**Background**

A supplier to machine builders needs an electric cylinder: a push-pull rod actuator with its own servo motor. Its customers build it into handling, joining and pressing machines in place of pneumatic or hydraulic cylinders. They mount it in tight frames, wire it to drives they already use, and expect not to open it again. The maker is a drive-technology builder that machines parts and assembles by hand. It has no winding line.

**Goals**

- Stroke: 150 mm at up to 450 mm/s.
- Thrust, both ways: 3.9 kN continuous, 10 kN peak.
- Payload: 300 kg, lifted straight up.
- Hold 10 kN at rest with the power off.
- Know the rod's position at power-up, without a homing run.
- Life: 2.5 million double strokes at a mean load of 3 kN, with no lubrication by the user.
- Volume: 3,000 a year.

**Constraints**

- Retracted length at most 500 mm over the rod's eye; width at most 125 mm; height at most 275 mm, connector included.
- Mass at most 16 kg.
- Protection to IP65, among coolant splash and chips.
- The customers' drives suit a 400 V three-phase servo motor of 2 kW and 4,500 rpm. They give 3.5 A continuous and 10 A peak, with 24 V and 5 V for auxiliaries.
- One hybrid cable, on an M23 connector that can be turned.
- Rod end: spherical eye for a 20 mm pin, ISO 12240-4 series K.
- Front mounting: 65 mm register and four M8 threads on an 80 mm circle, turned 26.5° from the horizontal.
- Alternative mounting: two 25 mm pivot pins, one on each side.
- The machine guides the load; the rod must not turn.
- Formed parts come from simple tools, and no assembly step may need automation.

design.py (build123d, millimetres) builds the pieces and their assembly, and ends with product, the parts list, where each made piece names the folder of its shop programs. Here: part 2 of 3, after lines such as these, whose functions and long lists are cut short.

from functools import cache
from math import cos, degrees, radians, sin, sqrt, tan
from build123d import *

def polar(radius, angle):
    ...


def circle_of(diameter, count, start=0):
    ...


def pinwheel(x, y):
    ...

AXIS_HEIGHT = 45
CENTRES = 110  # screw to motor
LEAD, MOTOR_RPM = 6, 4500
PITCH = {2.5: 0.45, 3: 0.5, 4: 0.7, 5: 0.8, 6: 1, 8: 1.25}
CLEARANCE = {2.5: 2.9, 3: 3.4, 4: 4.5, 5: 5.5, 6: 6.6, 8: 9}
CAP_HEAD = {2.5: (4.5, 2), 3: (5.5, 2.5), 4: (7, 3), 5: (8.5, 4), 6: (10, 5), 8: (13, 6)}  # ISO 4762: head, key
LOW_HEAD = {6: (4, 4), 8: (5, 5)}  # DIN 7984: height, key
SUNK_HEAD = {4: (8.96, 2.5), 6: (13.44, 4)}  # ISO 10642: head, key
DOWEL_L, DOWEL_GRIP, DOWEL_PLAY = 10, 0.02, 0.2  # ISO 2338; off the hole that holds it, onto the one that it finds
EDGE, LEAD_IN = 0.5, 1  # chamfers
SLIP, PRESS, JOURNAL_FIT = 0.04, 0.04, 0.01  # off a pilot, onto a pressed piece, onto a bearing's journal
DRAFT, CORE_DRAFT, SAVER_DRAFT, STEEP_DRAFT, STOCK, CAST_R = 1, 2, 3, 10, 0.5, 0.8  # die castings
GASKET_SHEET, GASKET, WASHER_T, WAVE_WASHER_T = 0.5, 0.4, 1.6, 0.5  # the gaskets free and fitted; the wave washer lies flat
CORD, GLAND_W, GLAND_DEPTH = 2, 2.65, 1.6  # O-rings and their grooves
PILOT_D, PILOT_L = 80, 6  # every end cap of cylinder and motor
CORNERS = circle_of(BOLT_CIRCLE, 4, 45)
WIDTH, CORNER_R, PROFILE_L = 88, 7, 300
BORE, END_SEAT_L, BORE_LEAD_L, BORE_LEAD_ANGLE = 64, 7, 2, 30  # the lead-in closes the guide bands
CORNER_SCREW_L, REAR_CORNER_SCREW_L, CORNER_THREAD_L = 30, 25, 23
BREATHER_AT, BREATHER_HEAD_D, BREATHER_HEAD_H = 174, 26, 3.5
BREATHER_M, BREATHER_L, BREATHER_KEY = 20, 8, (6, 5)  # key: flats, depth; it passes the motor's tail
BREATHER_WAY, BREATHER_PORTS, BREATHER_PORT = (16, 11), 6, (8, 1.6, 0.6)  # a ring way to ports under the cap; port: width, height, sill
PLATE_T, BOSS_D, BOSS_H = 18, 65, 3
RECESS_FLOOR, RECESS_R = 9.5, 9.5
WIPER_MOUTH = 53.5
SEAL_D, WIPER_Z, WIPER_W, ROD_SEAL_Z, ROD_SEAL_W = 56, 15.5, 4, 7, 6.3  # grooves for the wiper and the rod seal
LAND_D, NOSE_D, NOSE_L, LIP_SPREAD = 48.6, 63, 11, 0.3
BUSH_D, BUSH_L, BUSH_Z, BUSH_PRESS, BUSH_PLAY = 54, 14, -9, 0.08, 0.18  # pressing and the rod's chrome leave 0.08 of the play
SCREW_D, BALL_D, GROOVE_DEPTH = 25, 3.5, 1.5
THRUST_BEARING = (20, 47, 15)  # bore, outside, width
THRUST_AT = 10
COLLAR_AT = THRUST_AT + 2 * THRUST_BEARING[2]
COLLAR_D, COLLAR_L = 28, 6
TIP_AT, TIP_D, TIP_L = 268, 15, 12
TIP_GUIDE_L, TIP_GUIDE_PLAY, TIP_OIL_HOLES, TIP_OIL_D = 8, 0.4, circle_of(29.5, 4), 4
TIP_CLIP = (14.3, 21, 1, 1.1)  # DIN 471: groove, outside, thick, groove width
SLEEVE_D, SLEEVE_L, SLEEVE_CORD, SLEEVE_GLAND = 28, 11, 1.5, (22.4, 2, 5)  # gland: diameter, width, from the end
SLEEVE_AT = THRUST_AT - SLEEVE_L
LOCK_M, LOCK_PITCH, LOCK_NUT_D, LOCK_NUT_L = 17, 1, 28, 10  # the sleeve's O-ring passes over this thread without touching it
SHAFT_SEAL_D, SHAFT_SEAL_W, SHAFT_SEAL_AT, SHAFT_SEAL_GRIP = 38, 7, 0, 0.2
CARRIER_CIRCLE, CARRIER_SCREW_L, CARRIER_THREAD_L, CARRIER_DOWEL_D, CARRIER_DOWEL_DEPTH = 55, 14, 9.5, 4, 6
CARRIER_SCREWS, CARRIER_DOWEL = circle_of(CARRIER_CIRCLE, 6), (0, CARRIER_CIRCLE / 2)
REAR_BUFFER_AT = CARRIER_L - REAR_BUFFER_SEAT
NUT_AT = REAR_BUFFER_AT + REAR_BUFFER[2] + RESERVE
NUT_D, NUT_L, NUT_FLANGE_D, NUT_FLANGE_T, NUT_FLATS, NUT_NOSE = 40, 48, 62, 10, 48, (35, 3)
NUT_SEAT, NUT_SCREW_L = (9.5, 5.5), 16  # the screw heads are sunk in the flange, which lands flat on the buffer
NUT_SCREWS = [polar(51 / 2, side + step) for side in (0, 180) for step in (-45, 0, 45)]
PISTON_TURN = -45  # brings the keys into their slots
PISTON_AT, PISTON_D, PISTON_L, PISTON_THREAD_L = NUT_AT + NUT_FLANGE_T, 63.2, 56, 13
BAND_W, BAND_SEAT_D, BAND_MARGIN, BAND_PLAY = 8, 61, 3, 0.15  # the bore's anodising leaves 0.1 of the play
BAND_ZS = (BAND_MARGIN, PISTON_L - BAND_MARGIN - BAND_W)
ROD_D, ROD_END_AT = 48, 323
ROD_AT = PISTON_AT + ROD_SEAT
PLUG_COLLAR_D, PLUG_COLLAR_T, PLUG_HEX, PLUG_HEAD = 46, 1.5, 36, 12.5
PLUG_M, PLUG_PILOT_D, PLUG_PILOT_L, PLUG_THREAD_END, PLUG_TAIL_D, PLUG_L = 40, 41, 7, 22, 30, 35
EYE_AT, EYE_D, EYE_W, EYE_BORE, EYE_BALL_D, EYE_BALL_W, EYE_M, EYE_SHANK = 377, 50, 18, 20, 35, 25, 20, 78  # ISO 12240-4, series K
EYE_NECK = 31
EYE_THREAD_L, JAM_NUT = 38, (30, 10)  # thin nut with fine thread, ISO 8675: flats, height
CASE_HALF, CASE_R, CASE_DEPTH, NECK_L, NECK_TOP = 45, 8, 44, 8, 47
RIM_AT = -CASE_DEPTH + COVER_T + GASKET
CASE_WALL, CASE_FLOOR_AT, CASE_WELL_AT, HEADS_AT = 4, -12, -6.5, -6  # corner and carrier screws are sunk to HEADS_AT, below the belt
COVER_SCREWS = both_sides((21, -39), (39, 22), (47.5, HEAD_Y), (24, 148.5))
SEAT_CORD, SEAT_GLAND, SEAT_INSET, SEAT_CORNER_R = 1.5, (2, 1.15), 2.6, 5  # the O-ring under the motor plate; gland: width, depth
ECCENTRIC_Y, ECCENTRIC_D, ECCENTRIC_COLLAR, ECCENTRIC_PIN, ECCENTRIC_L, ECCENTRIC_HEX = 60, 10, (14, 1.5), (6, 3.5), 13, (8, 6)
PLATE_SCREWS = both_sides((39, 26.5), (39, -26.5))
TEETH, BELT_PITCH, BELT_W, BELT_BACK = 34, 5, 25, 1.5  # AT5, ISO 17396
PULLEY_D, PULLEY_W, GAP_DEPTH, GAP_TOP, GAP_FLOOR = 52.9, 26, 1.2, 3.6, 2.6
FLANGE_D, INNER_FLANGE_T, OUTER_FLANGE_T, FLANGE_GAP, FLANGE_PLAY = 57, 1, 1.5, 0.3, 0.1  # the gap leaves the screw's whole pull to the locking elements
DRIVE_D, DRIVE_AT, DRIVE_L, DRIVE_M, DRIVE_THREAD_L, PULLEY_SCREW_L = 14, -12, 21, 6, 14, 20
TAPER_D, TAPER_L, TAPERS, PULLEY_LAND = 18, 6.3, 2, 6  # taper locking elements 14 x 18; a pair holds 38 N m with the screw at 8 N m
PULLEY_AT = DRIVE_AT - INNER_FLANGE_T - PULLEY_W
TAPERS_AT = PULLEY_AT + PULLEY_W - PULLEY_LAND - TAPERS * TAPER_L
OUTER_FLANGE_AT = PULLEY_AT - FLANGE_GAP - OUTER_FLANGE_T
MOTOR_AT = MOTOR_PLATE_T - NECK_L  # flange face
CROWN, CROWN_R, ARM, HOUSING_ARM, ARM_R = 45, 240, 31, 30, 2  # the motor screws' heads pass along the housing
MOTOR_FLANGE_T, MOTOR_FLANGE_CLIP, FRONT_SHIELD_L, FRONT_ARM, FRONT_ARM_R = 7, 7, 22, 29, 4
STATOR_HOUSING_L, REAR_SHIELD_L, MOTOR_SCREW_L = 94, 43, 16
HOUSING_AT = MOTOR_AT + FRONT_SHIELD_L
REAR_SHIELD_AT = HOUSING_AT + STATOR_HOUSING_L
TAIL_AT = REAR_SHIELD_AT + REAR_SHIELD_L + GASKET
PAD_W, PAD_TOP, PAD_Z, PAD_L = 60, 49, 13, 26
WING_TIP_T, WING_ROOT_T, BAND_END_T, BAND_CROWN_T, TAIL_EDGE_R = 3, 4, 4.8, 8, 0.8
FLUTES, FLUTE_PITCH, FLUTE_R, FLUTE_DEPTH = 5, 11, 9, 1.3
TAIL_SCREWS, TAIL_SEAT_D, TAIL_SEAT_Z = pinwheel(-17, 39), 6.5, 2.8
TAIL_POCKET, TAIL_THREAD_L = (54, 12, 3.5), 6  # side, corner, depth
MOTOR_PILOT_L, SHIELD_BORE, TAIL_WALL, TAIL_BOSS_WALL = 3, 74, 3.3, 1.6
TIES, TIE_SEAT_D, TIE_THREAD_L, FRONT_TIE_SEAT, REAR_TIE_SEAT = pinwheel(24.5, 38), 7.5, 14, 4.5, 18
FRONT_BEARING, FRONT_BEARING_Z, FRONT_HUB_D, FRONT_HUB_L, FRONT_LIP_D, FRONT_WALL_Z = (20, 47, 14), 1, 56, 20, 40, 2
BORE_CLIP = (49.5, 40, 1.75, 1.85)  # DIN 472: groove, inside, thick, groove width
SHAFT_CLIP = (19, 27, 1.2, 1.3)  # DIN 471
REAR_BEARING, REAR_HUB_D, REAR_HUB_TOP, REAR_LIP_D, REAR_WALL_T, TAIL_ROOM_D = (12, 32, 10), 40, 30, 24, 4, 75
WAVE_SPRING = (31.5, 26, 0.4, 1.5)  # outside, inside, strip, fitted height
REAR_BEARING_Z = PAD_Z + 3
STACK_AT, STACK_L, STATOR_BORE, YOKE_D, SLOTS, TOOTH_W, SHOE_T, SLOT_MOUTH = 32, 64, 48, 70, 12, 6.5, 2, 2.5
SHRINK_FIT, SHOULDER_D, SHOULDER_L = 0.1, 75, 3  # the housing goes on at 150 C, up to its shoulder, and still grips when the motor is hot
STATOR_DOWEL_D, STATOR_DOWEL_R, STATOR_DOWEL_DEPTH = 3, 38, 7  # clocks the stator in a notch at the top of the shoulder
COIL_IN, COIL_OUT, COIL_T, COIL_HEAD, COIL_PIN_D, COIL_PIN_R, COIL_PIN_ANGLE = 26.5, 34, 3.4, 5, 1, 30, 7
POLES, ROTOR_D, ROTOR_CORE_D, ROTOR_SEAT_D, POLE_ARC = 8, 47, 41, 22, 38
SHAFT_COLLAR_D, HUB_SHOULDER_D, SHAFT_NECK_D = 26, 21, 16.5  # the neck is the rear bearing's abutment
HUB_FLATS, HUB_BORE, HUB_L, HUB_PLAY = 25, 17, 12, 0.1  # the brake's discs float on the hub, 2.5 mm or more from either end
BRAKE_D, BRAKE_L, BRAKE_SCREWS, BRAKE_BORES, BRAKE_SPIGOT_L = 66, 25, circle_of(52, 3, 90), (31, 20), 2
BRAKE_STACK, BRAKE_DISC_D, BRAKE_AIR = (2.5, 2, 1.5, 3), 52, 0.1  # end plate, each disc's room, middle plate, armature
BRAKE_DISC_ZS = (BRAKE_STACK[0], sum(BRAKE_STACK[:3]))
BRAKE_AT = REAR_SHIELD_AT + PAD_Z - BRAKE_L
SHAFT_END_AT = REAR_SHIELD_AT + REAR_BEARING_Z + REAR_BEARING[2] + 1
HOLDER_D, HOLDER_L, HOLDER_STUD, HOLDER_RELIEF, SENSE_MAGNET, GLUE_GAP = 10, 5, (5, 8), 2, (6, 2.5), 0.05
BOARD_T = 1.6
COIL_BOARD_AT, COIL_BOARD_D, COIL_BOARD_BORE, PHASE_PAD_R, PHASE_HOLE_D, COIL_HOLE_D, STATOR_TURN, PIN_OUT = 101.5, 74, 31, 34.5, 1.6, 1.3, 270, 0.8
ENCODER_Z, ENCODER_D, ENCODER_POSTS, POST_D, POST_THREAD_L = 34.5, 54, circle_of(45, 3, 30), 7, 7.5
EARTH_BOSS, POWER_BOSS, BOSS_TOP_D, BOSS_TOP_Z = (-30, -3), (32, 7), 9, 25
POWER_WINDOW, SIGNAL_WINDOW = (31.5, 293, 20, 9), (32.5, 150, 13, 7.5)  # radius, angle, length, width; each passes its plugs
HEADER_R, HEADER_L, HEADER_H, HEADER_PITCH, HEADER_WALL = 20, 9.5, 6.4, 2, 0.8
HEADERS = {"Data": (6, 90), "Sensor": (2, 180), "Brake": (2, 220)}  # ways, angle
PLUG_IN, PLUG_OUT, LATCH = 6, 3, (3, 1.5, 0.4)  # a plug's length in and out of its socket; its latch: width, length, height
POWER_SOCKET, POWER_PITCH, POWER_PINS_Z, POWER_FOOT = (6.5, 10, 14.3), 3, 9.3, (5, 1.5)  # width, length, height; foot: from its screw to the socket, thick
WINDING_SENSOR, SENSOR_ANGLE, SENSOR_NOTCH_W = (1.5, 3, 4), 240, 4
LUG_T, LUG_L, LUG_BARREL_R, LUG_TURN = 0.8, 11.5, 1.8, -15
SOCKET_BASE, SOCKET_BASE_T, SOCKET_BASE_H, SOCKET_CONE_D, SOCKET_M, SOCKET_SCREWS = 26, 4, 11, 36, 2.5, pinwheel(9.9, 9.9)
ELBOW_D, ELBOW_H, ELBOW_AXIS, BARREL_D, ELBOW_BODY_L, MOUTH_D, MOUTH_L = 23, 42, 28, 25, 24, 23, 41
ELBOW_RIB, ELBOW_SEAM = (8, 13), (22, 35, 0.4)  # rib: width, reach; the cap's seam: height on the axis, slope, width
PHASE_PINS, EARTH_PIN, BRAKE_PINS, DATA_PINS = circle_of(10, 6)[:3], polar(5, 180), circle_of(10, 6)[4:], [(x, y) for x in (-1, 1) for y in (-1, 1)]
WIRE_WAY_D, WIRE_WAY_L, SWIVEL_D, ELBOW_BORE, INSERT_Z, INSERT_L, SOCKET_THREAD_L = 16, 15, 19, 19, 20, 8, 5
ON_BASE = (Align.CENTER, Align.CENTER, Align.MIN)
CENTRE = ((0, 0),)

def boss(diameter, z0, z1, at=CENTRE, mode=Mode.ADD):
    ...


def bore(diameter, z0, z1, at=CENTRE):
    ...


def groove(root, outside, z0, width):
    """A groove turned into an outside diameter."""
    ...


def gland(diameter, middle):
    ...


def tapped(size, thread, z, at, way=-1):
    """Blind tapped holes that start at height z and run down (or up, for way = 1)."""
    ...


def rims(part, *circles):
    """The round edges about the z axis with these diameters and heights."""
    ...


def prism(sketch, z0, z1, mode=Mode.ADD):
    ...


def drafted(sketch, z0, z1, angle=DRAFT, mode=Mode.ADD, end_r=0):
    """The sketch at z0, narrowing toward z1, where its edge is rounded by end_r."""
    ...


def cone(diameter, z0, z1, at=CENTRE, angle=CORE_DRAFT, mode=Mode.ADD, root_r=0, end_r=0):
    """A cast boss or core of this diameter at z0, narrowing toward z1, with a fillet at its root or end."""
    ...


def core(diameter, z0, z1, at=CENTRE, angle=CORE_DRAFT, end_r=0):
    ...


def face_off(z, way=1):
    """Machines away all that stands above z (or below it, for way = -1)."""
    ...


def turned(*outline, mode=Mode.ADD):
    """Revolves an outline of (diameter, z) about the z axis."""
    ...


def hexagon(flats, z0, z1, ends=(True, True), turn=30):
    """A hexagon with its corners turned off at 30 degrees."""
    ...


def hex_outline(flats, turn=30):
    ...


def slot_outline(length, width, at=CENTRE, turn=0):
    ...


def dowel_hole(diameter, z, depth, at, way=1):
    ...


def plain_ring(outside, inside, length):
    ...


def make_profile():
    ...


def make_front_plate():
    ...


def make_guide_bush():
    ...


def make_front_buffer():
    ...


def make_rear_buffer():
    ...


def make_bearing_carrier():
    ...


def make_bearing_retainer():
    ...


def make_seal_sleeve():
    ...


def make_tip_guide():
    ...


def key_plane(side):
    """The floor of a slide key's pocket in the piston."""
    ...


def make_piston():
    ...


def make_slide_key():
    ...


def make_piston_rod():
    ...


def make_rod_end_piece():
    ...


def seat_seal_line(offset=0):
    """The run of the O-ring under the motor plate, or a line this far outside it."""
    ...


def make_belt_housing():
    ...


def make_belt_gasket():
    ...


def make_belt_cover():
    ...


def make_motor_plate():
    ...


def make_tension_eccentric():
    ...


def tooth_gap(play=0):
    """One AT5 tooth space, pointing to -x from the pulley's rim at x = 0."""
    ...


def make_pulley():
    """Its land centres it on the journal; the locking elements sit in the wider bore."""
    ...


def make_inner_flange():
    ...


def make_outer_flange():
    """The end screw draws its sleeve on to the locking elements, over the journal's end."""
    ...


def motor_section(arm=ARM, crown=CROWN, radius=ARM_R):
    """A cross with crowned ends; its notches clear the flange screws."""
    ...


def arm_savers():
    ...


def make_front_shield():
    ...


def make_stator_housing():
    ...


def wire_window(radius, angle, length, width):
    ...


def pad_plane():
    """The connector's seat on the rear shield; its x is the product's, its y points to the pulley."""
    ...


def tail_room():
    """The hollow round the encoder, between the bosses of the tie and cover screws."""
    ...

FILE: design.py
@cache
def rear_shield_casting():
    parting, wall_top, grow = PAD_Z - STOCK, PAD_Z + REAR_WALL_T, PAD_Z * tan(radians(DRAFT))
    body = motor_section(ARM + grow, CROWN + grow)
    with BuildSketch() as pad:
        with Locations((0, PAD_TOP + STOCK)):
            RectangleRounded(PAD_W + 2 * STOCK, PAD_TOP - TAIL_ROOM_D / 2, 2 * CAST_R, align=(Align.CENTER, Align.MAX))
    with BuildPart() as shield:
        drafted(body, parting, -STOCK)
        drafted(body, parting, REAR_SHIELD_L + STOCK)
        drafted(pad.sketch, parting, PAD_Z + PAD_L, DRAFT / 2)
        cone(PILOT_D + 3 * STOCK, -STOCK, -PILOT_L)
        core(SHIELD_BORE, -PILOT_L, parting, angle=DRAFT, end_r=CAST_R)
        drafted(arm_savers(), -STOCK, parting, CORE_DRAFT, Mode.SUBTRACT, EDGE)
        drafted(tail_room(), REAR_SHIELD_L + STOCK, wall_top, DRAFT, Mode.SUBTRACT, EDGE)
        core(TIE_SEAT_D - STOCK, REAR_SHIELD_L + STOCK, REAR_TIE_SEAT + STOCK, TIES, DRAFT)
        cone(REAR_HUB_D, wall_top, REAR_HUB_TOP, root_r=CAST_R)
        cone(POST_D + 1, wall_top, ENCODER_Z + STOCK, ENCODER_POSTS)
        cone(BOSS_TOP_D, wall_top, BOSS_TOP_Z + STOCK, [EARTH_BOSS, POWER_BOSS], root_r=CAST_R)
        core(REAR_BEARING[1] - STOCK, parting, REAR_BEARING_Z + REAR_BEARING[2] + WAVE_SPRING[3] - STOCK)
        core(REAR_LIP_D, PAD_Z, REAR_HUB_TOP)
        for window in (POWER_WINDOW, SIGNAL_WINDOW):
            drafted(wire_window(*window), wall_top + CAST_R, parting, CORE_DRAFT, Mode.SUBTRACT)
    return shield.part


def make_rear_shield():
    seat_d, seat_end = REAR_BEARING[1], REAR_BEARING_Z + REAR_BEARING[2] + WAVE_SPRING[3]
    with BuildPart() as shield:
        add(rear_shield_casting())
        face_off(REAR_SHIELD_L)
        groove(PILOT_D - SLIP, 2 * WIDTH, -PILOT_L, PILOT_L)
        gland(PILOT_D, -PILOT_L / 2)
        bore(BRAKE_D + 2, 0, PAD_Z)
        bore(seat_d, PAD_Z, seat_end)
        chamfer(rims(shield, (PILOT_D - SLIP, -PILOT_L), (seat_d, PAD_Z)), EDGE)
        bore(POST_D + 2, ENCODER_Z, REAR_SHIELD_L, ENCODER_POSTS)
        bore(BOSS_TOP_D, BOSS_TOP_Z, REAR_SHIELD_L, [EARTH_BOSS, POWER_BOSS])
        tapped(3, POST_THREAD_L, ENCODER_Z, ENCODER_POSTS)
        tapped(3, TAIL_THREAD_L, REAR_SHIELD_L, TAIL_SCREWS)
        tapped(3, POST_THREAD_L, BOSS_TOP_Z, [POWER_BOSS])
        bore(4, PAD_Z, BOSS_TOP_Z, [EARTH_BOSS])
        bore(CLEARANCE[4], PAD_Z, PAD_Z + REAR_WALL_T, BRAKE_SCREWS)
        bore(CLEARANCE[4], 0, REAR_SHIELD_L, TIES)
        bore(TIE_SEAT_D, REAR_TIE_SEAT, REAR_SHIELD_L, TIES)
        with Locations((0, PAD_TOP, 0)):
            Box(2 * PAD_W, PAD_TOP, REAR_SHIELD_L, align=(Align.CENTER, Align.MIN, Align.MIN), mode=Mode.SUBTRACT)
        with Locations(pad_plane()):
            bore(WIRE_WAY_D, -WIRE_WAY_L, 0)  # from the solid, which saves the die a side core
            tapped(SOCKET_M, SOCKET_THREAD_L, 0, SOCKET_SCREWS)
    return shield.part


def tail_outline():
    shrink = (REAR_SHIELD_L - 2 * PAD_Z) * tan(radians(DRAFT))
    return motor_section(ARM - shrink, CROWN - shrink)


def make_tail_gasket():
    with BuildPart() as gasket:
        prism(tail_outline(), 0, GASKET_SHEET)
        bore(TAIL_ROOM_D, 0, GASKET_SHEET)
        bore(CLEARANCE[3], 0, GASKET_SHEET, TAIL_SCREWS)
    return gasket.part


@cache
def tail_cover_casting():
    side, corner, depth = TAIL_POCKET
    sag = BAND_CROWN_T - BAND_END_T
    crown_r = (CROWN**2 + sag**2) / (2 * sag)
    band = ARM - LEAD_IN
    with BuildPart() as relief:
        with BuildSketch(Plane.XZ):
            Polygon((-CROWN, 0), (CROWN, 0), (CROWN, WING_TIP_T), (band, WING_ROOT_T), (-band, WING_ROOT_T), (-CROWN, WING_TIP_T), align=None)
        extrude(amount=CROWN, both=True)
    with BuildPart() as middle:
        with BuildSketch(Plane.YZ):
            with Locations((0, BAND_CROWN_T - crown_r)):
                Circle(crown_r)
        extrude(amount=CROWN, both=True)
        with BuildSketch(mode=Mode.PRIVATE) as strip:
            add(tail_outline())
            Rectangle(2 * (ARM - STOCK), 3 * CROWN, mode=Mode.INTERSECT)
        drafted(strip.sketch, 0, BAND_CROWN_T + 1, 2 * CORE_DRAFT, Mode.INTERSECT)
        fillet(middle.faces().sort_by(Axis.Z)[-1].edges(), TAIL_EDGE_R)
    with BuildPart() as cover:
        drafted(tail_outline(), 0, BAND_CROWN_T, 2 * CORE_DRAFT)
        add(relief.part, mode=Mode.INTERSECT)
        add(middle.part)
        with BuildSketch(Plane.YZ):
            with Locations((0, BAND_CROWN_T - crown_r)):
                step = degrees(FLUTE_PITCH / crown_r)
                with PolarLocations(crown_r + FLUTE_R - FLUTE_DEPTH, FLUTES, 90 - step * (FLUTES - 1) / 2, step * FLUTES):
                    Circle(FLUTE_R)
        extrude(amount=CROWN, both=True, mode=Mode.SUBTRACT)
        with BuildSketch(mode=Mode.PRIVATE) as pocket:
            RectangleRounded(side, side, corner)
        drafted(pocket.sketch, 0, depth, STEEP_DRAFT, Mode.SUBTRACT, CAST_R)
    return cover.part


def make_tail_cover():
    with BuildPart() as cover:
        add(tail_cover_casting())
        bore(CLEARANCE[3], 0, BAND_CROWN_T, TAIL_SCREWS)
        bore(TAIL_SEAT_D, TAIL_SEAT_Z, BAND_CROWN_T, TAIL_SCREWS)
    return cover.part


def make_motor_shaft():
    """z is the station."""
    bearing_at, tail_at = MOTOR_AT + FRONT_BEARING_Z, REAR_SHIELD_AT + REAR_BEARING_Z
    front_d, rear_d = FRONT_BEARING[0] + JOURNAL_FIT, REAR_BEARING[0] + JOURNAL_FIT
    rotor_seat, hub_seat = (ROTOR_SEAT_D + PRESS, STACK_AT + STACK_L), (HUB_BORE + PRESS, BRAKE_AT + HUB_L)
    steps = [(DRIVE_D - JOURNAL_FIT, DRIVE_AT), (front_d, bearing_at + FRONT_BEARING[2]), (SHAFT_COLLAR_D, STACK_AT), rotor_seat,
             (HUB_SHOULDER_D, BRAKE_AT), hub_seat, (SHAFT_NECK_D, tail_at), (rear_d, SHAFT_END_AT)]
    start = DRIVE_AT - DRIVE_L
    with BuildPart() as shaft:
        z = start
        for diameter, end in steps:
            boss(diameter, z, end)
            z = end
        chamfer(rims(shaft, (steps[0][0], start), (front_d, DRIVE_AT), (rear_d, SHAFT_END_AT)), EDGE)
        for diameter, end in (rotor_seat, hub_seat):
            cone(diameter, end, end + LEAD_IN, angle=45)
        groove(SHAFT_CLIP[0], FRONT_BEARING[0], bearing_at - SHAFT_CLIP[3], SHAFT_CLIP[3])
        tapped(DRIVE_M, DRIVE_THREAD_L, start, CENTRE, 1)
        tapped(HOLDER_STUD[0], DRIVE_THREAD_L, SHAFT_END_AT, CENTRE)
    return shaft.part


def make_brake_hub():
    with BuildPart() as hub:
        hexagon(HUB_FLATS, 0, HUB_L, turn=0)
        bore(HUB_BORE, 0, HUB_L)
        chamfer(rims(hub, (HUB_BORE, 0), (HUB_BORE, HUB_L)), EDGE)
    return hub.part


def make_magnet_holder():
    (stud_m, stud_l), (magnet_d, magnet_t) = HOLDER_STUD, SENSE_MAGNET
    with BuildPart() as holder:
        hexagon(HOLDER_D, 0, HOLDER_L, turn=0)
        boss(stud_m, -stud_l, 0)
        chamfer(rims(holder, (stud_m, -stud_l)), EDGE)
        groove(stud_m - 1.5 * PITCH[stud_m], stud_m, -HOLDER_RELIEF, HOLDER_RELIEF)
        bore(magnet_d + GLUE_GAP, HOLDER_L - magnet_t, HOLDER_L)
    return holder.part


def coil_pins():
    """Start and end of each coil."""
    return [[polar(COIL_PIN_R, 360 * k / SLOTS + side * COIL_PIN_ANGLE) for side in (-1, 1)] for k in range(SLOTS)]


def phase_pads():
    return [polar(PHASE_PAD_R, 360 * k / SLOTS - COIL_PIN_ANGLE) for k in range(3)]


def make_coil_board():
    with BuildPart() as board:
        boss(COIL_BOARD_D, 0, BOARD_T)
        bore(COIL_BOARD_BORE, 0, BOARD_T)
        bore(COIL_HOLE_D, 0, BOARD_T, [pin for coil in coil_pins() for pin in coil])
        bore(PHASE_HOLE_D, 0, BOARD_T, phase_pads())
        notch = slot_outline(COIL_BOARD_D - 2 * COIL_OUT + LEAD_IN, SENSOR_NOTCH_W, [polar(COIL_BOARD_D / 2, SENSOR_ANGLE)], SENSOR_ANGLE)
        prism(notch, 0, BOARD_T, Mode.SUBTRACT)
    return board.part


def make_encoder_board():
    with BuildPart() as board:
        boss(ENCODER_D, 0, BOARD_T)
        bore(3.2, 0, BOARD_T, ENCODER_POSTS)
    return board.part


# ---------------------------------------------------------------- Bought pieces

def shank(size, length):
    turned((0, 0), (size, 0), (size, 0.1 * size - length), (0.8 * size, -length), (0, -length))


def cap_screw(size, length, low=False):
    """ISO 4762, or DIN 7984 with its low head."""
    head, (height, key) = CAP_HEAD[size][0], LOW_HEAD[size] if low else (size, CAP_HEAD[size][1])
    with BuildPart() as screw:
        boss(head, 0, height)
        chamfer(rims(screw, (head, height)), 0.1 * size)
        prism(hex_outline(key), 0.45 * height, height, Mode.SUBTRACT)
        shank(size, length)
    return screw.part


def pan_screw(size, length, head, height, rim):
    """ISO 7045, with a cross recess."""
    with BuildPart() as screw:
        with BuildSketch(Plane.XZ):
            with BuildLine():
                Polyline((head / 4, height), (0, height), (0, 0), (head / 2, 0), (head / 2, rim))
                RadiusArc((head / 2, rim), (head / 4, height), -head / 2)
            make_face()
        revolve(axis=Axis.Z)
        with Locations(*[Location((0, 0, 0.4 * height), (0, 0, turn)) for turn in (0, 90)]):
            Box(head / 2, head / 8, height, align=ON_BASE, mode=Mode.SUBTRACT)
        shank(size, length)
    return screw.part


def sunk_screw(size, length):
    """ISO 10642."""
    head, key = SUNK_HEAD[size]
    with BuildPart() as screw:
        cone(head, 0, (size - head) / 2, angle=45)
        shank(size, length)
        prism(hex_outline(key), -0.45 * size, 0, Mode.SUBTRACT)
    return screw.part


def dowel(diameter):
    """ISO 2338."""
    with BuildPart() as pin:
        boss(diameter, 0, DOWEL_L)
        chamfer(pin.edges().filter_by(GeomType.CIRCLE), 0.1 * diameter)
    return pin.part


def make_jam_nut():
    with BuildPart() as nut:
        hexagon(JAM_NUT[0], 0, JAM_NUT[1])
        bore(EYE_M, 0, JAM_NUT[1])
    return nut.part


def o_ring(inside, cord=CORD):
    with BuildPart() as ring:
        Torus((inside + cord) / 2, cord / 2)
    return ring.part


def make_seat_ring():
    """An O-ring, as it lies in its eight-sided groove."""
    line = seat_seal_line().face().outer_wire()
    with BuildPart() as ring:
        with BuildSketch(Plane(line @ 0, z_dir=line % 0)):
            Circle(SEAT_CORD / 2)
        sweep(path=line)
    return ring.part


def bearing_ring(size, balls, outer):
    """One ring of a ball bearing; the balls are drawn with the inner one."""
    d, outside, width = size
    pitch, ball = (d + outside) / 2, 0.28 * (outside - d)
    low, high = (pitch + 0.7 * ball, outside) if outer else (d, pitch - 0.7 * ball)
    with BuildPart() as ring:
        boss(high, 0, width)
        bore(low, 0, width)
        chamfer(rims(ring, *[(outside if outer else d, z) for z in (0, width)]), 0.6)
        with Locations((0, 0, width / 2)):
            if outer:
                Torus(pitch / 2, ball / 2 + 0.02, mode=Mode.SUBTRACT)
            else:
                with PolarLocations(pitch / 2, balls):
                    Sphere(ball / 2)
    return ring.part


def circlip(groove_d, free_d, thickness, *_):
    """DIN 471 or DIN 472: an open ring with an eye at each end."""
    back_d = (2 * groove_d + 3 * free_d) / 5
    eyes = [polar((groove_d + 2 * free_d) / 6, side * degrees(7 / groove_d)) for side in (1, -1)]
    with BuildPart() as clip:
        boss(max(groove_d, back_d), 0, thickness)
        bore(min(groove_d, back_d), 0, thickness)
        boss(abs(free_d - groove_d) / 2.5, 0, thickness, eyes)
        bore(1.2, 0, thickness, eyes)
        with Locations((groove_d / 2, 0)):
            Box(groove_d / 2, 2, thickness, align=ON_BASE, mode=Mode.SUBTRACT)
    return clip.part


def make_wave_spring():
    outside, inside, strip, height = WAVE_SPRING
    with BuildPart() as spring:
        boss(outside, 0, height)
        bore(inside, 0, height)
        low, high, flat, half = strip / 2, height - strip / 2, inside / 8, outside / 2
        line = [(-half, low), (flat - half, low), (-flat, high), (flat, high), (half - flat, low), (half, low)]
        with BuildSketch(Plane.XZ):
            Polygon(*[(x, z - strip / 2) for x, z in line], *[(x, z + strip / 2) for x, z in line[::-1]], align=None)
        extrude(amount=half, both=True, mode=Mode.INTERSECT)
    return spring.part


def make_wiper():
    top, lip = WIPER_W, PLATE_T + BOSS_H - WIPER_Z
    with BuildPart() as wiper:
        turned((SEAL_D, 0), (SEAL_D, top), (WIPER_MOUTH, top), (WIPER_MOUTH, lip - EDGE), (ROD_D - 2 * LIP_SPREAD, lip), (ROD_D, top), (ROD_D + 2, 0))
    return wiper.part


def make_rod_seal():
    """A U-cup, with both lips drawn free."""
    middle, height, inner, outer = (ROD_D + SEAL_D) / 2, ROD_SEAL_W - 0.3, ROD_D - 2 * LIP_SPREAD, SEAL_D + 2 * LIP_SPREAD
    with BuildPart() as seal:
        turned((inner, 0), (inner + 2.5, 0), (middle, height / 2), (outer - 2.5, 0), (outer, 0), (outer, 1), (SEAL_D, height / 2), (SEAL_D, height), (ROD_D + 0.5, height), (ROD_D, height / 2), (inner, 1))
    return seal.part


def make_shaft_seal():
    """Lip and outside are drawn free."""
    d, outside, width = SLEEVE_D - 2 * LIP_SPREAD, SHAFT_SEAL_D + SHAFT_SEAL_GRIP, SHAFT_SEAL_W
    with BuildPart() as seal:
        turned((outside, 0), (outside, width), (outside - 3, width), (outside - 3, 1.5), (d + 4, 1.5), (d + 4, width - 1), (d + 1, width - 1), (d, width - 2), (d, width - 3), (d + 2, 1.5), (d + 2, 0))
    return seal.part


def make_ball_screw():
    """A ground 25 x 6 screw, bought with its ends finished; z is the station."""
    first, turns = COLLAR_AT + COLLAR_L + LEAD, int((TIP_AT - COLLAR_AT - COLLAR_L) // LEAD) - 1
    ball_r = (SCREW_D + BALL_D) / 2 - GROOVE_DEPTH
    with BuildPart() as race:
        with BuildLine():
            Helix(LEAD, LEAD, ball_r)
        with BuildSketch(Plane.XZ):
            with Locations((ball_r, 0)):
                Circle(BALL_D / 2)
        sweep(is_frenet=True)
    with BuildPart() as screw:
        boss(DRIVE_D - JOURNAL_FIT, DRIVE_AT - DRIVE_L, DRIVE_AT)
        boss(LOCK_M, DRIVE_AT, 0)
        boss(THRUST_BEARING[0], 0, COLLAR_AT)
        boss(COLLAR_D, COLLAR_AT, COLLAR_AT + COLLAR_L)
        boss(SCREW_D, COLLAR_AT + COLLAR_L, TIP_AT)
        boss(TIP_D, TIP_AT, TIP_AT + TIP_L)
        chamfer(rims(screw, (DRIVE_D - JOURNAL_FIT, DRIVE_AT - DRIVE_L), (LOCK_M, DRIVE_AT), (TIP_D, TIP_AT + TIP_L)), EDGE)
        chamfer(rims(screw, (THRUST_BEARING[0], 0)), LEAD_IN)
        groove(TIP_CLIP[0], TIP_D, TIP_AT + TIP_GUIDE_L + 0.2, TIP_CLIP[3])
        tapped(DRIVE_M, DRIVE_THREAD_L, DRIVE_AT - DRIVE_L, CENTRE, 1)
        with Locations(*[Location((0, 0, first + k * LEAD), (0, 0, 90)) for k in range(turns)]):
            add(race.part, mode=Mode.SUBTRACT, clean=False)
    return screw.part


def make_ball_nut():
    nose_d, nose_l = NUT_NOSE
    with BuildPart() as nut:
        with BuildSketch():
            Circle(NUT_FLANGE_D / 2)
            Rectangle(NUT_FLANGE_D, NUT_FLATS, mode=Mode.INTERSECT)
        extrude(amount=NUT_FLANGE_T)
        boss(NUT_D, NUT_FLANGE_T, NUT_L - nose_l)
        boss(nose_d, NUT_L - nose_l, NUT_L)
        bore(SCREW_D + 0.1, 0, NUT_L)
        bore(CLEARANCE[5], 0, NUT_FLANGE_T, NUT_SCREWS)
        bore(NUT_SEAT[0], 0, NUT_SEAT[1], NUT_SCREWS)
    return nut.part


def make_lock_nut():
    with BuildPart() as nut:
        boss(LOCK_NUT_D, 0, LOCK_NUT_L)
        bore(LOCK_M, 0, LOCK_NUT_L)
        chamfer(rims(nut, (LOCK_NUT_D, 0), (LOCK_NUT_D, LOCK_NUT_L)), LEAD_IN)
        with PolarLocations(LOCK_NUT_D / 2, 4):
            Box(4, 4, LOCK_NUT_L, align=ON_BASE, mode=Mode.SUBTRACT)
    return nut.part


def make_guide_band():
    with BuildPart() as band:
        boss(BORE - BAND_PLAY, 0, BAND_W - 0.1)
        bore(BAND_SEAT_D, 0, BAND_W)
        with Locations((BORE / 2, 0)):
            Box(BAND_W, 1.5, BAND_W, align=ON_BASE, mode=Mode.SUBTRACT)
    return band.part


def make_eye():
    """The rod end's body, about the ball's centre."""
    with BuildPart() as eye:
        Sphere(EYE_D / 2, rotation=(0, 90, 0))
        turned((0, -EYE_NECK), (EYE_M, -EYE_NECK), (EYE_M + 2, 4 - EYE_NECK), (EYE_BALL_D, -EYE_BALL_D / 2), (0, -EYE_BALL_D / 2))
        Box(EYE_W, 2 * EYE_D, 2 * EYE_D, mode=Mode.INTERSECT)
        turned((0, -EYE_SHANK), (EYE_M - 2, -EYE_SHANK), (EYE_M, 1 - EYE_SHANK), (EYE_M, -EYE_NECK), (EYE_W - 1, 4 - EYE_NECK), (0, 4 - EYE_NECK))
        Sphere(EYE_BALL_D / 2 + 0.02, rotation=(0, 90, 0), mode=Mode.SUBTRACT)
    return eye.part


def make_eye_ball():
    with BuildPart() as ball:
        Sphere(EYE_BALL_D / 2)
        boss(EYE_D, -EYE_BALL_W / 2, EYE_BALL_W / 2, mode=Mode.INTERSECT)
        bore(EYE_BORE, -EYE_BALL_W / 2, EYE_BALL_W / 2)
        chamfer(rims(ball, (EYE_BORE, -EYE_BALL_W / 2), (EYE_BORE, EYE_BALL_W / 2)), EDGE)
    return ball.part


def make_breather():
    """Its splash baffle and sintered filter lie in the ring way and are left out."""
    (flats, key_depth), (port_w, port_h, sill) = BREATHER_KEY, BREATHER_PORT
    with BuildPart() as plug:
        boss(BREATHER_HEAD_D, 0, BREATHER_HEAD_H)
        fillet(rims(plug, (BREATHER_HEAD_D, BREATHER_HEAD_H)), 1)
        boss(BREATHER_M, -BREATHER_L, 0)
        bore(BREATHER_WAY[0], -BREATHER_L, sill + port_h)
        with Locations((0, 0, sill)), PolarLocations(BREATHER_M / 2, BREATHER_PORTS):
            Box(BREATHER_M / 2, port_w, port_h, align=ON_BASE, mode=Mode.SUBTRACT)
        boss(BREATHER_WAY[1], -BREATHER_HEAD_H, BREATHER_HEAD_H)
        prism(hex_outline(flats), BREATHER_HEAD_H - key_depth, BREATHER_HEAD_H, Mode.SUBTRACT)
    return plug.part


def make_locking_element():
    """Two slit rings that wedge on each other's cone, drawn as one."""
    with BuildPart() as element:
        boss(TAPER_D, 0, TAPER_L)
        bore(DRIVE_D - JOURNAL_FIT, 0, TAPER_L)
        with Locations((TAPER_D / 2, 0)):
            Box(TAPER_D / 2, 1, TAPER_L, align=ON_BASE, mode=Mode.SUBTRACT)
    return element.part


def make_belt():
    with BuildPart() as belt:
        with BuildSketch():
            with Locations((0, CENTRES / 2)):
                SlotCenterToCenter(CENTRES, PULLEY_D + 2 * BELT_BACK, rotation=90)
                SlotCenterToCenter(CENTRES, PULLEY_D, rotation=90, mode=Mode.SUBTRACT)
            wrap = [Location((x, y + centre), 360 * k / TEETH + start) for centre, start in ((CENTRES, 0), (0, 180)) for k in range(TEETH // 2 + 1)
                    for x, y in [polar(PULLEY_D / 2, 360 * k / TEETH + start)]]
            spans = [Location((side * PULLEY_D / 2, y), 90 - 90 * side) for side in (1, -1) for y in range(BELT_PITCH, CENTRES, BELT_PITCH)]
            with Locations(*wrap, *spans):
                add(tooth_gap(0.1))
        extrude(amount=BELT_W)
    return belt.part


def make_stator_core():
    with BuildPart() as stator:
        with BuildSketch():
            Circle((PILOT_D + SHRINK_FIT) / 2)
            Circle(YOKE_D / 2, mode=Mode.SUBTRACT)
            Circle(STATOR_BORE / 2 + SHOE_T)
            with PolarLocations((STATOR_BORE + PILOT_D) / 4, SLOTS):
                Rectangle((PILOT_D - STATOR_BORE) / 2 - SHOE_T, TOOTH_W)
            Circle(STATOR_BORE / 2, mode=Mode.SUBTRACT)
            with PolarLocations(STATOR_BORE / 2, SLOTS, 180 / SLOTS):
                Rectangle(3 * SHOE_T, SLOT_MOUTH, mode=Mode.SUBTRACT)
        extrude(amount=STACK_L)
        dowel_hole(STATOR_DOWEL_D, STACK_L, STATOR_DOWEL_DEPTH, polar(STATOR_DOWEL_R, 90 - STATOR_TURN), -1)
    return stator.part


def make_stator_coil():
    """One tooth coil, with the two pins that the coil board joins."""
    with BuildPart() as coil:
        with BuildSketch(Plane.YZ.offset(COIL_IN)):
            with Locations((0, STACK_L / 2)):
                RectangleRounded(TOOTH_W + 2 * COIL_T, STACK_L + 2 * COIL_HEAD, COIL_T + 1)
                Rectangle(TOOTH_W, STACK_L, mode=Mode.SUBTRACT)
        extrude(amount=COIL_OUT - COIL_IN)
        boss(COIL_PIN_D, STACK_L + COIL_T, COIL_BOARD_AT + BOARD_T + PIN_OUT - STACK_AT, coil_pins()[0])
    return coil.part


def make_rotor_core():
    with BuildPart() as rotor:
        boss(ROTOR_CORE_D, 0, STACK_L)
        bore(ROTOR_SEAT_D, 0, STACK_L)
        bore(4, 0, STACK_L, circle_of((ROTOR_CORE_D + ROTOR_SEAT_D) / 2, POLES))
    return rotor.part


def make_rotor_magnet():
    with BuildPart() as magnet:
        Cylinder(ROTOR_D / 2, STACK_L, POLE_ARC, align=None)
        bore(ROTOR_CORE_D, 0, STACK_L)
    return magnet.part


def make_brake_body():
    """End plate, middle plate, armature and coil pot of the holding brake; its spigot centres it in the rear bearing's seat."""
    _, disc, _, armature = BRAKE_STACK
    pot_z = BRAKE_DISC_ZS[1] + disc + armature
    with BuildPart() as brake:
        boss(BRAKE_D, 0, BRAKE_L)
        boss(REAR_BEARING[1] - SLIP, BRAKE_L, BRAKE_L + BRAKE_SPIGOT_L)
        chamfer(rims(brake, (REAR_BEARING[1] - SLIP, BRAKE_L + BRAKE_SPIGOT_L)), EDGE)
        for z in BRAKE_DISC_ZS:
            bore(BRAKE_D, z, z + disc)
            boss(5, z, z + disc, circle_of(BRAKE_D - 7, 3, 30))
        groove(BRAKE_D - 6, BRAKE_D, pot_z, 0.3)
        bore(BRAKE_BORES[0], 0, HUB_L + 2)
        bore(BRAKE_BORES[1], 0, BRAKE_L + BRAKE_SPIGOT_L)
        tapped(4, 8, BRAKE_L, BRAKE_SCREWS)
    return brake.part


def make_brake_disc():
    with BuildPart() as disc:
        boss(BRAKE_DISC_D, BRAKE_AIR, BRAKE_STACK[1] - BRAKE_AIR)
        prism(hex_outline(HUB_FLATS + HUB_PLAY, 0), 0, BRAKE_STACK[1], Mode.SUBTRACT)
    return disc.part

def make_connector_base():
    """A square flange that rises in a cone to the swivel, with a pocket for each screw."""
    with BuildPart() as base:
        with BuildSketch():
            RectangleRounded(SOCKET_BASE, SOCKET_BASE, 2)
        extrude(amount=SOCKET_BASE_H)
        turned((0, 0), (SOCKET_CONE_D, 0), (SOCKET_CONE_D, SOCKET_BASE_T), (ELBOW_D, SOCKET_BASE_H), (0, SOCKET_BASE_H), mode=Mode.INTERSECT)
        with BuildSketch(Plane.XY.offset(SOCKET_BASE_T)):
            with Locations(*pinwheel(SOCKET_SCREWS[0][0] + SOCKET_M, SOCKET_SCREWS[0][1] + SOCKET_M)):
                RectangleRounded(4 * SOCKET_M, 4 * SOCKET_M, SOCKET_M)
        extrude(amount=SOCKET_BASE_H, mode=Mode.SUBTRACT)
        bore(CLEARANCE[SOCKET_M], 0, SOCKET_BASE_T, SOCKET_SCREWS)
        bore(WIRE_WAY_D, 0, SOCKET_BASE_H)
        bore(SWIVEL_D + SLIP, SOCKET_BASE_T, SOCKET_BASE_H)
    return base.part


def mouth_plane():
    """The connector's mouth axis, in the coordinates of its seat."""
    return Plane((0, 0, ELBOW_AXIS), z_dir=(0, 1, 0), x_dir=(1, 0, 0))


def make_connector_elbow():
    (rib_w, rib_reach), (seam_z, seam_slope, seam_w) = ELBOW_RIB, ELBOW_SEAM
    with BuildPart() as barrel:
        turned((0, 0), (ELBOW_D - 1, 0), (ELBOW_D - 1, ELBOW_D / 3), (BARREL_D, ELBOW_D / 2 + 2), (BARREL_D, ELBOW_BODY_L), (0, ELBOW_BODY_L))
        boss(MOUTH_D, ELBOW_BODY_L, MOUTH_L)
        chamfer(rims(barrel, (MOUTH_D, MOUTH_L), (BARREL_D, ELBOW_BODY_L)), EDGE)
        for z in (ELBOW_BODY_L + 2, ELBOW_BODY_L + 8):
            groove(MOUTH_D - 2, MOUTH_D, z, 2)
    with BuildPart() as seam:
        with Locations(Location((0, 0, seam_z), (seam_slope, 0, 0))):
            Box(2 * ELBOW_D, 2 * ELBOW_D, seam_w)
        bore(ELBOW_D - 2 * seam_w, 0, ELBOW_H)
    with BuildPart() as elbow:
        boss(ELBOW_D, SOCKET_BASE_H + SLIP, ELBOW_H)
        fillet(rims(elbow, (ELBOW_D, ELBOW_H)), 4)
        add(seam.part, mode=Mode.SUBTRACT)
        boss(SWIVEL_D, SOCKET_BASE_T + EDGE, SOCKET_BASE_H + SLIP)
        add(mouth_plane() * barrel.part)
        with BuildSketch(Plane.YZ):  # the cap's rib runs up the back and along the barrel
            with Locations((-rib_reach, SOCKET_BASE_H + 5)):
                Rectangle(rib_reach, ELBOW_H - SOCKET_BASE_H - 5 - EDGE, align=(Align.MIN, Align.MIN))
            with Locations((0, ELBOW_AXIS)):
                Rectangle(ELBOW_BODY_L - 1, ELBOW_H - ELBOW_AXIS - EDGE, align=(Align.MIN, Align.MIN))
            fillet(vertices().group_by(Axis.X)[0].sort_by(Axis.Y)[-1], 5)
        extrude(amount=rib_w / 2, both=True)
        bore(WIRE_WAY_D, 0, ELBOW_AXIS)
        with Locations(mouth_plane()):
            bore(WIRE_WAY_D - 1, 1 - WIRE_WAY_D / 2, MOUTH_L)
            bore(ELBOW_BORE, INSERT_Z, MOUTH_L)
    return elbow.part


def make_connector_insert():
    """Three phases and earth, two pins for the brake and four for the encoder."""
    with BuildPart() as insert:
        boss(ELBOW_BORE, 0, INSERT_L)
        for diameter, pins in ((2, [*PHASE_PINS, EARTH_PIN]), (1, BRAKE_PINS), (0.6, DATA_PINS)):
            boss(diameter, INSERT_L, 2 * INSERT_L, pins)
    return insert.part


def make_earth_lug():
    with BuildPart() as lug:
        boss(8, 0, LUG_T)
        Box(3, LUG_L, LUG_T, align=(Align.CENTER, Align.MIN, Align.MIN))
        with Locations(Plane((0, LUG_L, LUG_BARREL_R), z_dir=(0, -1, 0))):
            Cylinder(LUG_BARREL_R, 5, align=ON_BASE)
        bore(4.3, 0, LUG_T)
    return lug.part


def plug_body(width, height, z):
    """A latching plug that enters from +y, up to y = -PLUG_IN, about the height z."""
    latch_w, latch_l, latch_h = LATCH
    with BuildPart(mode=Mode.PRIVATE) as plug:
        with Locations((0, PLUG_OUT, z)):
            Box(width, PLUG_IN + PLUG_OUT, height, align=(Align.CENTER, Align.MAX, Align.CENTER))
        with BuildSketch(Plane.YZ):
            Polygon((-latch_l, z), (-latch_l, z + height / 2 + latch_h), (-2 * latch_l, z + height / 2), (-2 * latch_l, z), align=None)
        extrude(amount=latch_w / 2, both=True)
    return plug.part


def plug_room(width, height, z):
    """The hollow that takes such a plug, with the window for its latch."""
    latch_w, latch_l, _ = LATCH
    with Locations((0, 0, z)):
        Box(width, PLUG_IN, height, align=(Align.CENTER, Align.MAX, Align.CENTER), mode=Mode.SUBTRACT)
    with Locations((0, -latch_l, z)):
        Box(latch_w, latch_l, height, align=(Align.CENTER, Align.MAX, Align.MIN), mode=Mode.SUBTRACT)


def header_mouth(ways):
    return HEADER_PITCH * (ways + 1), HEADER_H - 2 * HEADER_WALL, HEADER_H / 2


def power_mouth():
    return POWER_SOCKET[0] - 2 * HEADER_WALL, 2 * (POWER_SOCKET[2] - POWER_PINS_Z - HEADER_WALL), POWER_PINS_Z


def header(ways):
    """A side-entry board socket that opens to +y, with its mouth at y = 0."""
    with BuildPart() as socket:
        Box(HEADER_PITCH * (ways + 2), HEADER_L, HEADER_H, align=(Align.CENTER, Align.MAX, Align.MIN))
        plug_room(*header_mouth(ways))
    return socket.part


def make_power_socket():
    """Three contacts, one above the other; the foot lies behind it, under the leads."""
    (width, length, _), (reach, foot_t) = POWER_SOCKET, POWER_FOOT
    with BuildPart() as socket:
        Box(*POWER_SOCKET, align=(Align.CENTER, Align.MAX, Align.MIN))
        prism(slot_outline(2 * reach + width, width, [(0, -length)], 90), 0, foot_t)
        bore(CLEARANCE[3], 0, foot_t, [(0, -length - reach)])
        plug_room(*power_mouth())
    return socket.part


def make_winding_sensor():
    with BuildPart() as sensor:
        Box(*WINDING_SENSOR, align=ON_BASE)
    return sensor.part


def make_sense_magnet():
    with BuildPart() as magnet:
        boss(SENSE_MAGNET[0], 0, SENSE_MAGNET[1])
    return magnet.part


# ---------------------------------------------------------------- Assembly

def on_screw(station, x=0, y=0, turn=0, back=False):
    """A place on the screw's axis; back: the piece's z points to the rear."""
    return Location((x, -station, AXIS_HEIGHT + y), (90, 0, 0)) * Rot(0, 0, turn) * Rot(0, 180 * back, 0)


def on_motor(station, x=0, y=0, turn=0, back=False):
    return on_screw(station, x, y + CENTRES, turn, back)


def point(place, x=0, y=0, z=0):
    return [round(v, 3) for v in (place * Pos(x, y, z)).position]


def copies(piece, count):
    return [f"{piece}-{k + 1}" for k in range(count)]


def thread(male, d, pitch, z0, z1, x=0, y=0):
    return {"male": male, "d": d, "pitch": pitch, "from": [x, y, z0], "to": [x, y, z1]}


if __name__ == "__main__":
    corner_screw, rear_corner_screw, carrier_screw = cap_screw(8, CORNER_SCREW_L), cap_screw(8, REAR_CORNER_SCREW_L, low=True), cap_screw(6, CARRIER_SCREW_L, low=True)
    m6_screw, nut_screw, tie_screw = cap_screw(6, MOTOR_SCREW_L), cap_screw(5, NUT_SCREW_L), cap_screw(4, 30)
    m4_screw, m3_screw, connector_screw = cap_screw(4, 10), cap_screw(3, 8), cap_screw(SOCKET_M, 8)
    tail_screw, pulley_screw, cover_screw = pan_screw(3, 8, 5.6, 2.4, 1.1), sunk_screw(DRIVE_M, PULLEY_SCREW_L), sunk_screw(4, 12)
    pilot_ring, washer, locking_element, brake_disc = o_ring(76), plain_ring(12, 6.4, WASHER_T), make_locking_element(), make_brake_disc()
    thrust_outer, thrust_inner = bearing_ring(THRUST_BEARING, 12, True), bearing_ring(THRUST_BEARING, 12, False)
    pulley, inner_flange, outer_flange = make_pulley(), make_inner_flange(), make_outer_flange()
    slide_key, band, coil, magnet = make_slide_key(), make_guide_band(), make_stator_coil(), make_rotor_magnet()

    front, piston, eye = on_screw(PROFILE_L), on_screw(PISTON_AT, turn=PISTON_TURN), on_screw(EYE_AT)
    rear_shield, stator = on_motor(REAR_SHIELD_AT), on_motor(STACK_AT, turn=STATOR_TURN)
    pad, encoder = rear_shield * pad_plane().location, rear_shield * Pos(0, 0, ENCODER_Z)
    insert = pad * mouth_plane().location * Pos(0, 0, INSERT_Z)
    headers = {name: encoder * Rot(0, 0, angle - 90) * Pos(0, HEADER_R + HEADER_L / 2, BOARD_T) for name, (_, angle) in HEADERS.items()}
    power_foot = rear_shield * Pos(*POWER_BOSS, BOSS_TOP_Z)
    power = power_foot * Rot(0, 0, 180) * Pos(0, POWER_FOOT[0] + POWER_SOCKET[1], 0)
    thrust_seats = [on_screw(THRUST_AT + k * THRUST_BEARING[2]) for k in range(2)]
    front_seat, rear_seat = on_motor(MOTOR_AT + FRONT_BEARING_Z), on_motor(REAR_SHIELD_AT + REAR_BEARING_Z)
    coil_board, lug = on_motor(COIL_BOARD_AT, turn=STATOR_TURN), rear_shield * Pos(*EARTH_BOSS, BOSS_TOP_Z) * Rot(0, 0, LUG_TURN)
    shafts = (on_screw, on_motor)
    sensor = stator * Rot(0, 0, SENSOR_ANGLE) * Pos(COIL_OUT + WINDING_SENSOR[0] / 2, 0, STACK_L + 1)

    assembly = Compound(children=[
        on_screw(0) * make_profile(),  # Profile-1
        Location((0, -BREATHER_AT, AXIS_HEIGHT + WIDTH / 2)) * make_breather(),  # Breather plug-1
        front * make_front_plate(),  # Front plate-1
        *[front * Pos(x, y, RECESS_FLOOR) * corner_screw for x, y in CORNERS],  # Corner screw
        front * Pos(0, 0, -PILOT_L / 2) * pilot_ring,  # Pilot O-ring-1
        front * Pos(0, 0, BUSH_Z) * make_guide_bush(),  # Guide bush-1
        on_screw(PROFILE_L + BUSH_Z, back=True) * make_front_buffer(),  # Front buffer-1
        front * Pos(0, 0, ROD_SEAL_Z + 0.3) * make_rod_seal(),  # Rod seal-1
        front * Pos(0, 0, WIPER_Z) * make_wiper(),  # Wiper-1
        on_screw(0) * make_bearing_carrier(),  # Bearing carrier-1
        on_screw(CARRIER_DOWEL_DEPTH - DOWEL_L, *CARRIER_DOWEL) * dowel(CARRIER_DOWEL_D),  # Carrier dowel-1
        on_screw(PILOT_L / 2) * pilot_ring,  # Pilot O-ring-2
        *[seat * thrust_outer for seat in thrust_seats],  # Thrust bearing outer ring
        *[seat * thrust_inner for seat in thrust_seats],  # Thrust bearing inner ring
        on_screw(COLLAR_AT) * make_bearing_retainer(),  # Bearing retainer-1
        on_screw(REAR_BUFFER_AT) * make_rear_buffer(),  # Rear buffer-1
        on_screw(SHAFT_SEAL_AT) * make_shaft_seal(),  # Shaft seal-1
        on_screw(0) * make_ball_screw(),  # Ball screw-1
        on_screw(SLEEVE_AT) * make_seal_sleeve(),  # Seal sleeve-1
        on_screw(THRUST_AT - SLEEVE_GLAND[2] - SLEEVE_GLAND[1] / 2) * o_ring(THRUST_BEARING[0], SLEEVE_CORD),  # Sleeve O-ring-1
        on_screw(SLEEVE_AT - LOCK_NUT_L) * make_lock_nut(),  # Lock nut-1
        on_screw(TIP_AT + 0.1) * make_tip_guide(),  # Tip guide-1
        on_screw(TIP_AT + TIP_GUIDE_L + 0.3) * circlip(*TIP_CLIP),  # Tip circlip-1

        on_screw(NUT_AT, turn=PISTON_TURN) * make_ball_nut(),  # Ball nut-1
        piston * make_piston(),  # Piston-1
        *[piston * Pos(x, y, NUT_SEAT[1] - NUT_FLANGE_T) * Rot(180, 0, 0) * nut_screw for x, y in NUT_SCREWS],  # Nut screw, thread lock
        *[piston * key_plane(side).location * slide_key for side in (1, -1)],  # Slide key
        *[piston * Pos(0, 0, z) * band for z in BAND_ZS],  # Guide band
        on_screw(ROD_AT) * make_piston_rod(),  # Piston rod-1
        on_screw(ROD_END_AT) * make_rod_end_piece(),  # Rod end piece-1
        on_screw(ROD_END_AT - PLUG_PILOT_L / 2) * o_ring(37),  # Rod O-ring-1
        on_screw(ROD_END_AT + PLUG_HEAD) * make_jam_nut(),  # Jam nut-1
        eye * make_eye(),  # Rod eye-1
        eye * Rot(0, 90, 0) * make_eye_ball(),  # Eye ball-1

        on_screw(0) * make_belt_housing(),  # Belt housing-1
        *[on_screw(HEADS_AT, x, y, back=True) * rear_corner_screw for x, y in CORNERS],  # Rear corner screw
        *[on_screw(HEADS_AT, x, y, back=True) * carrier_screw for x, y in CARRIER_SCREWS],  # Carrier screw
        on_screw(-NECK_L, 0, ECCENTRIC_Y) * make_tension_eccentric(),  # Tension eccentric-1
        on_screw(-NECK_L - SEAT_GLAND[1] / 2) * make_seat_ring(),  # Plate O-ring-1
        on_motor(-NECK_L) * make_motor_plate(),  # Motor plate-1
        *[on_motor(CASE_FLOOR_AT, x, y, back=True) * washer for x, y in PLATE_SCREWS],  # Plate washer
        *[on_motor(CASE_FLOOR_AT - WASHER_T, x, y, back=True) * m6_screw for x, y in PLATE_SCREWS],  # Plate screw
        *[on(DRIVE_AT - INNER_FLANGE_T) * inner_flange for on in shafts],  # Inner flange
        *[on(PULLEY_AT, turn=90) * pulley for on in shafts],  # Pulley
        *[on(TAPERS_AT + k * TAPER_L, turn=180 * k) * locking_element for on in shafts for k in range(TAPERS)],  # Locking element
        *[on(OUTER_FLANGE_AT) * outer_flange for on in shafts],  # Outer flange
        *[on(OUTER_FLANGE_AT, back=True) * pulley_screw for on in shafts],  # Pulley screw, thread lock
        on_screw(PULLEY_AT + (PULLEY_W - BELT_W) / 2) * make_belt(),  # Toothed belt-1
        on_screw(RIM_AT - GASKET_SHEET) * make_belt_gasket(),  # Belt cover gasket-1
        on_screw(RIM_AT - GASKET) * make_belt_cover(),  # Belt cover-1
        *[on_screw(-CASE_DEPTH, x, y, back=True) * cover_screw for x, y in COVER_SCREWS],  # Cover screw

        on_motor(MOTOR_AT) * make_front_shield(),  # Front shield-1
        *[on_motor(MOTOR_AT + MOTOR_FLANGE_T, x, y) * m6_screw for x, y in CORNERS],  # Motor screw
        on_motor(HOUSING_AT + PILOT_L / 2) * pilot_ring,  # Pilot O-ring-3
        on_motor(HOUSING_AT) * make_stator_housing(),  # Stator housing-1
        on_motor(REAR_SHIELD_AT - PILOT_L / 2) * pilot_ring,  # Pilot O-ring-4
        rear_shield * make_rear_shield(),  # Rear shield-1
        *[on_motor(MOTOR_AT + FRONT_TIE_SEAT, x, y, back=True) * tie_screw for x, y in TIES],  # Front tie screw
        *[rear_shield * Pos(x, y, REAR_TIE_SEAT) * tie_screw for x, y in TIES],  # Rear tie screw
        stator * make_stator_core(),  # Stator core-1
        on_motor(STACK_AT + STACK_L - STATOR_DOWEL_DEPTH, 0, STATOR_DOWEL_R) * dowel(STATOR_DOWEL_D),  # Stator dowel-1
        *[stator * Rot(0, 0, 360 * k / SLOTS) * coil for k in range(SLOTS)],  # Stator coil
        sensor * make_winding_sensor(),  # Winding sensor-1
        coil_board * make_coil_board(),  # Coil board-1
        on_motor(0) * make_motor_shaft(),  # Motor shaft-1
        on_motor(STACK_AT) * make_rotor_core(),  # Rotor core-1
        *[on_motor(STACK_AT, turn=360 * k / POLES) * magnet for k in range(POLES)],  # Rotor magnet
        front_seat * bearing_ring(FRONT_BEARING, 8, True),  # Front bearing outer ring-1
        front_seat * bearing_ring(FRONT_BEARING, 8, False),  # Front bearing inner ring-1
        front_seat * Pos(0, 0, FRONT_BEARING[2]) * circlip(*BORE_CLIP),  # Bore circlip-1
        front_seat * Pos(0, 0, -SHAFT_CLIP[2]) * circlip(*SHAFT_CLIP),  # Shaft circlip-1
        rear_seat * bearing_ring(REAR_BEARING, 7, True),  # Rear bearing outer ring-1
        rear_seat * bearing_ring(REAR_BEARING, 7, False),  # Rear bearing inner ring-1
        rear_seat * Pos(0, 0, REAR_BEARING[2]) * make_wave_spring(),  # Wave spring-1
        on_motor(BRAKE_AT) * make_brake_body(),  # Brake body-1
        on_motor(BRAKE_AT) * make_brake_hub(),  # Brake hub-1
        *[on_motor(BRAKE_AT + z) * brake_disc for z in BRAKE_DISC_ZS],  # Brake disc
        *[rear_shield * Pos(x, y, PAD_Z + REAR_WALL_T) * m4_screw for x, y in BRAKE_SCREWS],  # Brake screw
        on_motor(SHAFT_END_AT) * make_magnet_holder(),  # Magnet holder-1
        on_motor(SHAFT_END_AT + HOLDER_L - SENSE_MAGNET[1]) * make_sense_magnet(),  # Encoder magnet-1
        encoder * make_encoder_board(),  # Encoder board-1
        *[encoder * Pos(x, y, BOARD_T) * m3_screw for x, y in ENCODER_POSTS],  # Board screw
        headers["Data"] * header(6),  # Data socket-1
        headers["Data"] * plug_body(*header_mouth(6)),  # Data plug-1
        headers["Sensor"] * header(2),  # Sensor socket-1
        headers["Sensor"] * plug_body(*header_mouth(2)),  # Sensor plug-1
        headers["Brake"] * header(2),  # Brake socket-1
        headers["Brake"] * plug_body(*header_mouth(2)),  # Brake plug-1
        power * make_power_socket(),  # Power socket-1
        power * plug_body(*power_mouth()),  # Power plug-1
        power_foot * Pos(0, 0, POWER_FOOT[1]) * m3_screw,  # Socket screw-1
        lug * make_earth_lug(),  # Earth lug-1
        lug * Pos(0, 0, LUG_T) * plain_ring(9, 4.3, WAVE_WASHER_T),  # Earth washer-1
        lug * Pos(0, 0, LUG_T + WAVE_WASHER_T) * m4_screw,  # Earth screw-1
        pad * make_connector_base(),  # Connector base-1
        *[pad * Pos(x, y, SOCKET_BASE_T) * connector_screw for x, y in SOCKET_SCREWS],  # Connector screw
        pad * make_connector_elbow(),  # Connector elbow-1
        insert * make_connector_insert(),  # Connector insert-1
        on_motor(TAIL_AT - GASKET) * make_tail_gasket(),  # Tail gasket-1
        on_motor(TAIL_AT) * make_tail_cover(),  # Tail cover-1
        *[on_motor(TAIL_AT + TAIL_SEAT_Z, x, y) * tail_screw for x, y in TAIL_SCREWS],  # Tail screw
    ])

    FORWARD, BACK, UP = [0, -1, 0], [0, 1, 0], [0, 0, 1]
    BLACK, GREY, GREEN = "#1c1c1d paint", "#a9afb8 paint", "#3f7d68 plastic"
    SCREW_UNIT = "ball screw 25 x 6, C5, nut with counterbored flange, Ca 17 kN"
    THRUST_UNIT = "angular contact screw support bearing 20TAC47 DDG, sealed and greased for life, 20 x 47 x 15, Ca 22 kN"
    FRONT_UNIT, REAR_UNIT = "sealed deep groove ball bearing 6204-2RS, 20 x 47 x 14", "sealed deep groove ball bearing 6201-2RS, 12 x 32 x 10"
    EYE_UNIT = "rod end ISO 12240-4 K 20, male M20 x 1.5, maintenance-free"
    STATOR_UNIT = "frameless servo motor stator 80 x 64, 12 coils, 400 V, 4.3 N m, 12 N m peak, 3.5 A, 4500 rpm"
    ROTOR_UNIT = "frameless servo motor rotor 47 x 64, 8 poles"
    BRAKE_UNIT = "spring-applied twin-disc holding brake 15 N m, 24 V 16 W"  # the peak thrust drives back with 8.6 N m
    SOCKET_UNIT = "M23 hybrid angled receptacle, rotatable, 630 V 28 A, IP67"

    def made(folder, material, finish, **more):
        return {"folder": folder, "material": material, "finish": finish, **more}

    def bought(name, material, finish, grams, **more):
        return {"bought": name, "material": material, "finish": finish, "grams": grams, **more}

    def put(*names, way=None, travel=30, **more):
        names = [n for name in names for n in ([name] if isinstance(name, str) else name)]
        return {"put": names, **({"from": way, "travel": travel} if way else {}), **more}

    def group(name, *steps):
        return {"group": name, "steps": list(steps)}

    def fit(diameter, z, size="H7"):
        return {"at": [0, 0, z], "d": diameter, "size": size, "position": 0.05, "ra": 0.8}
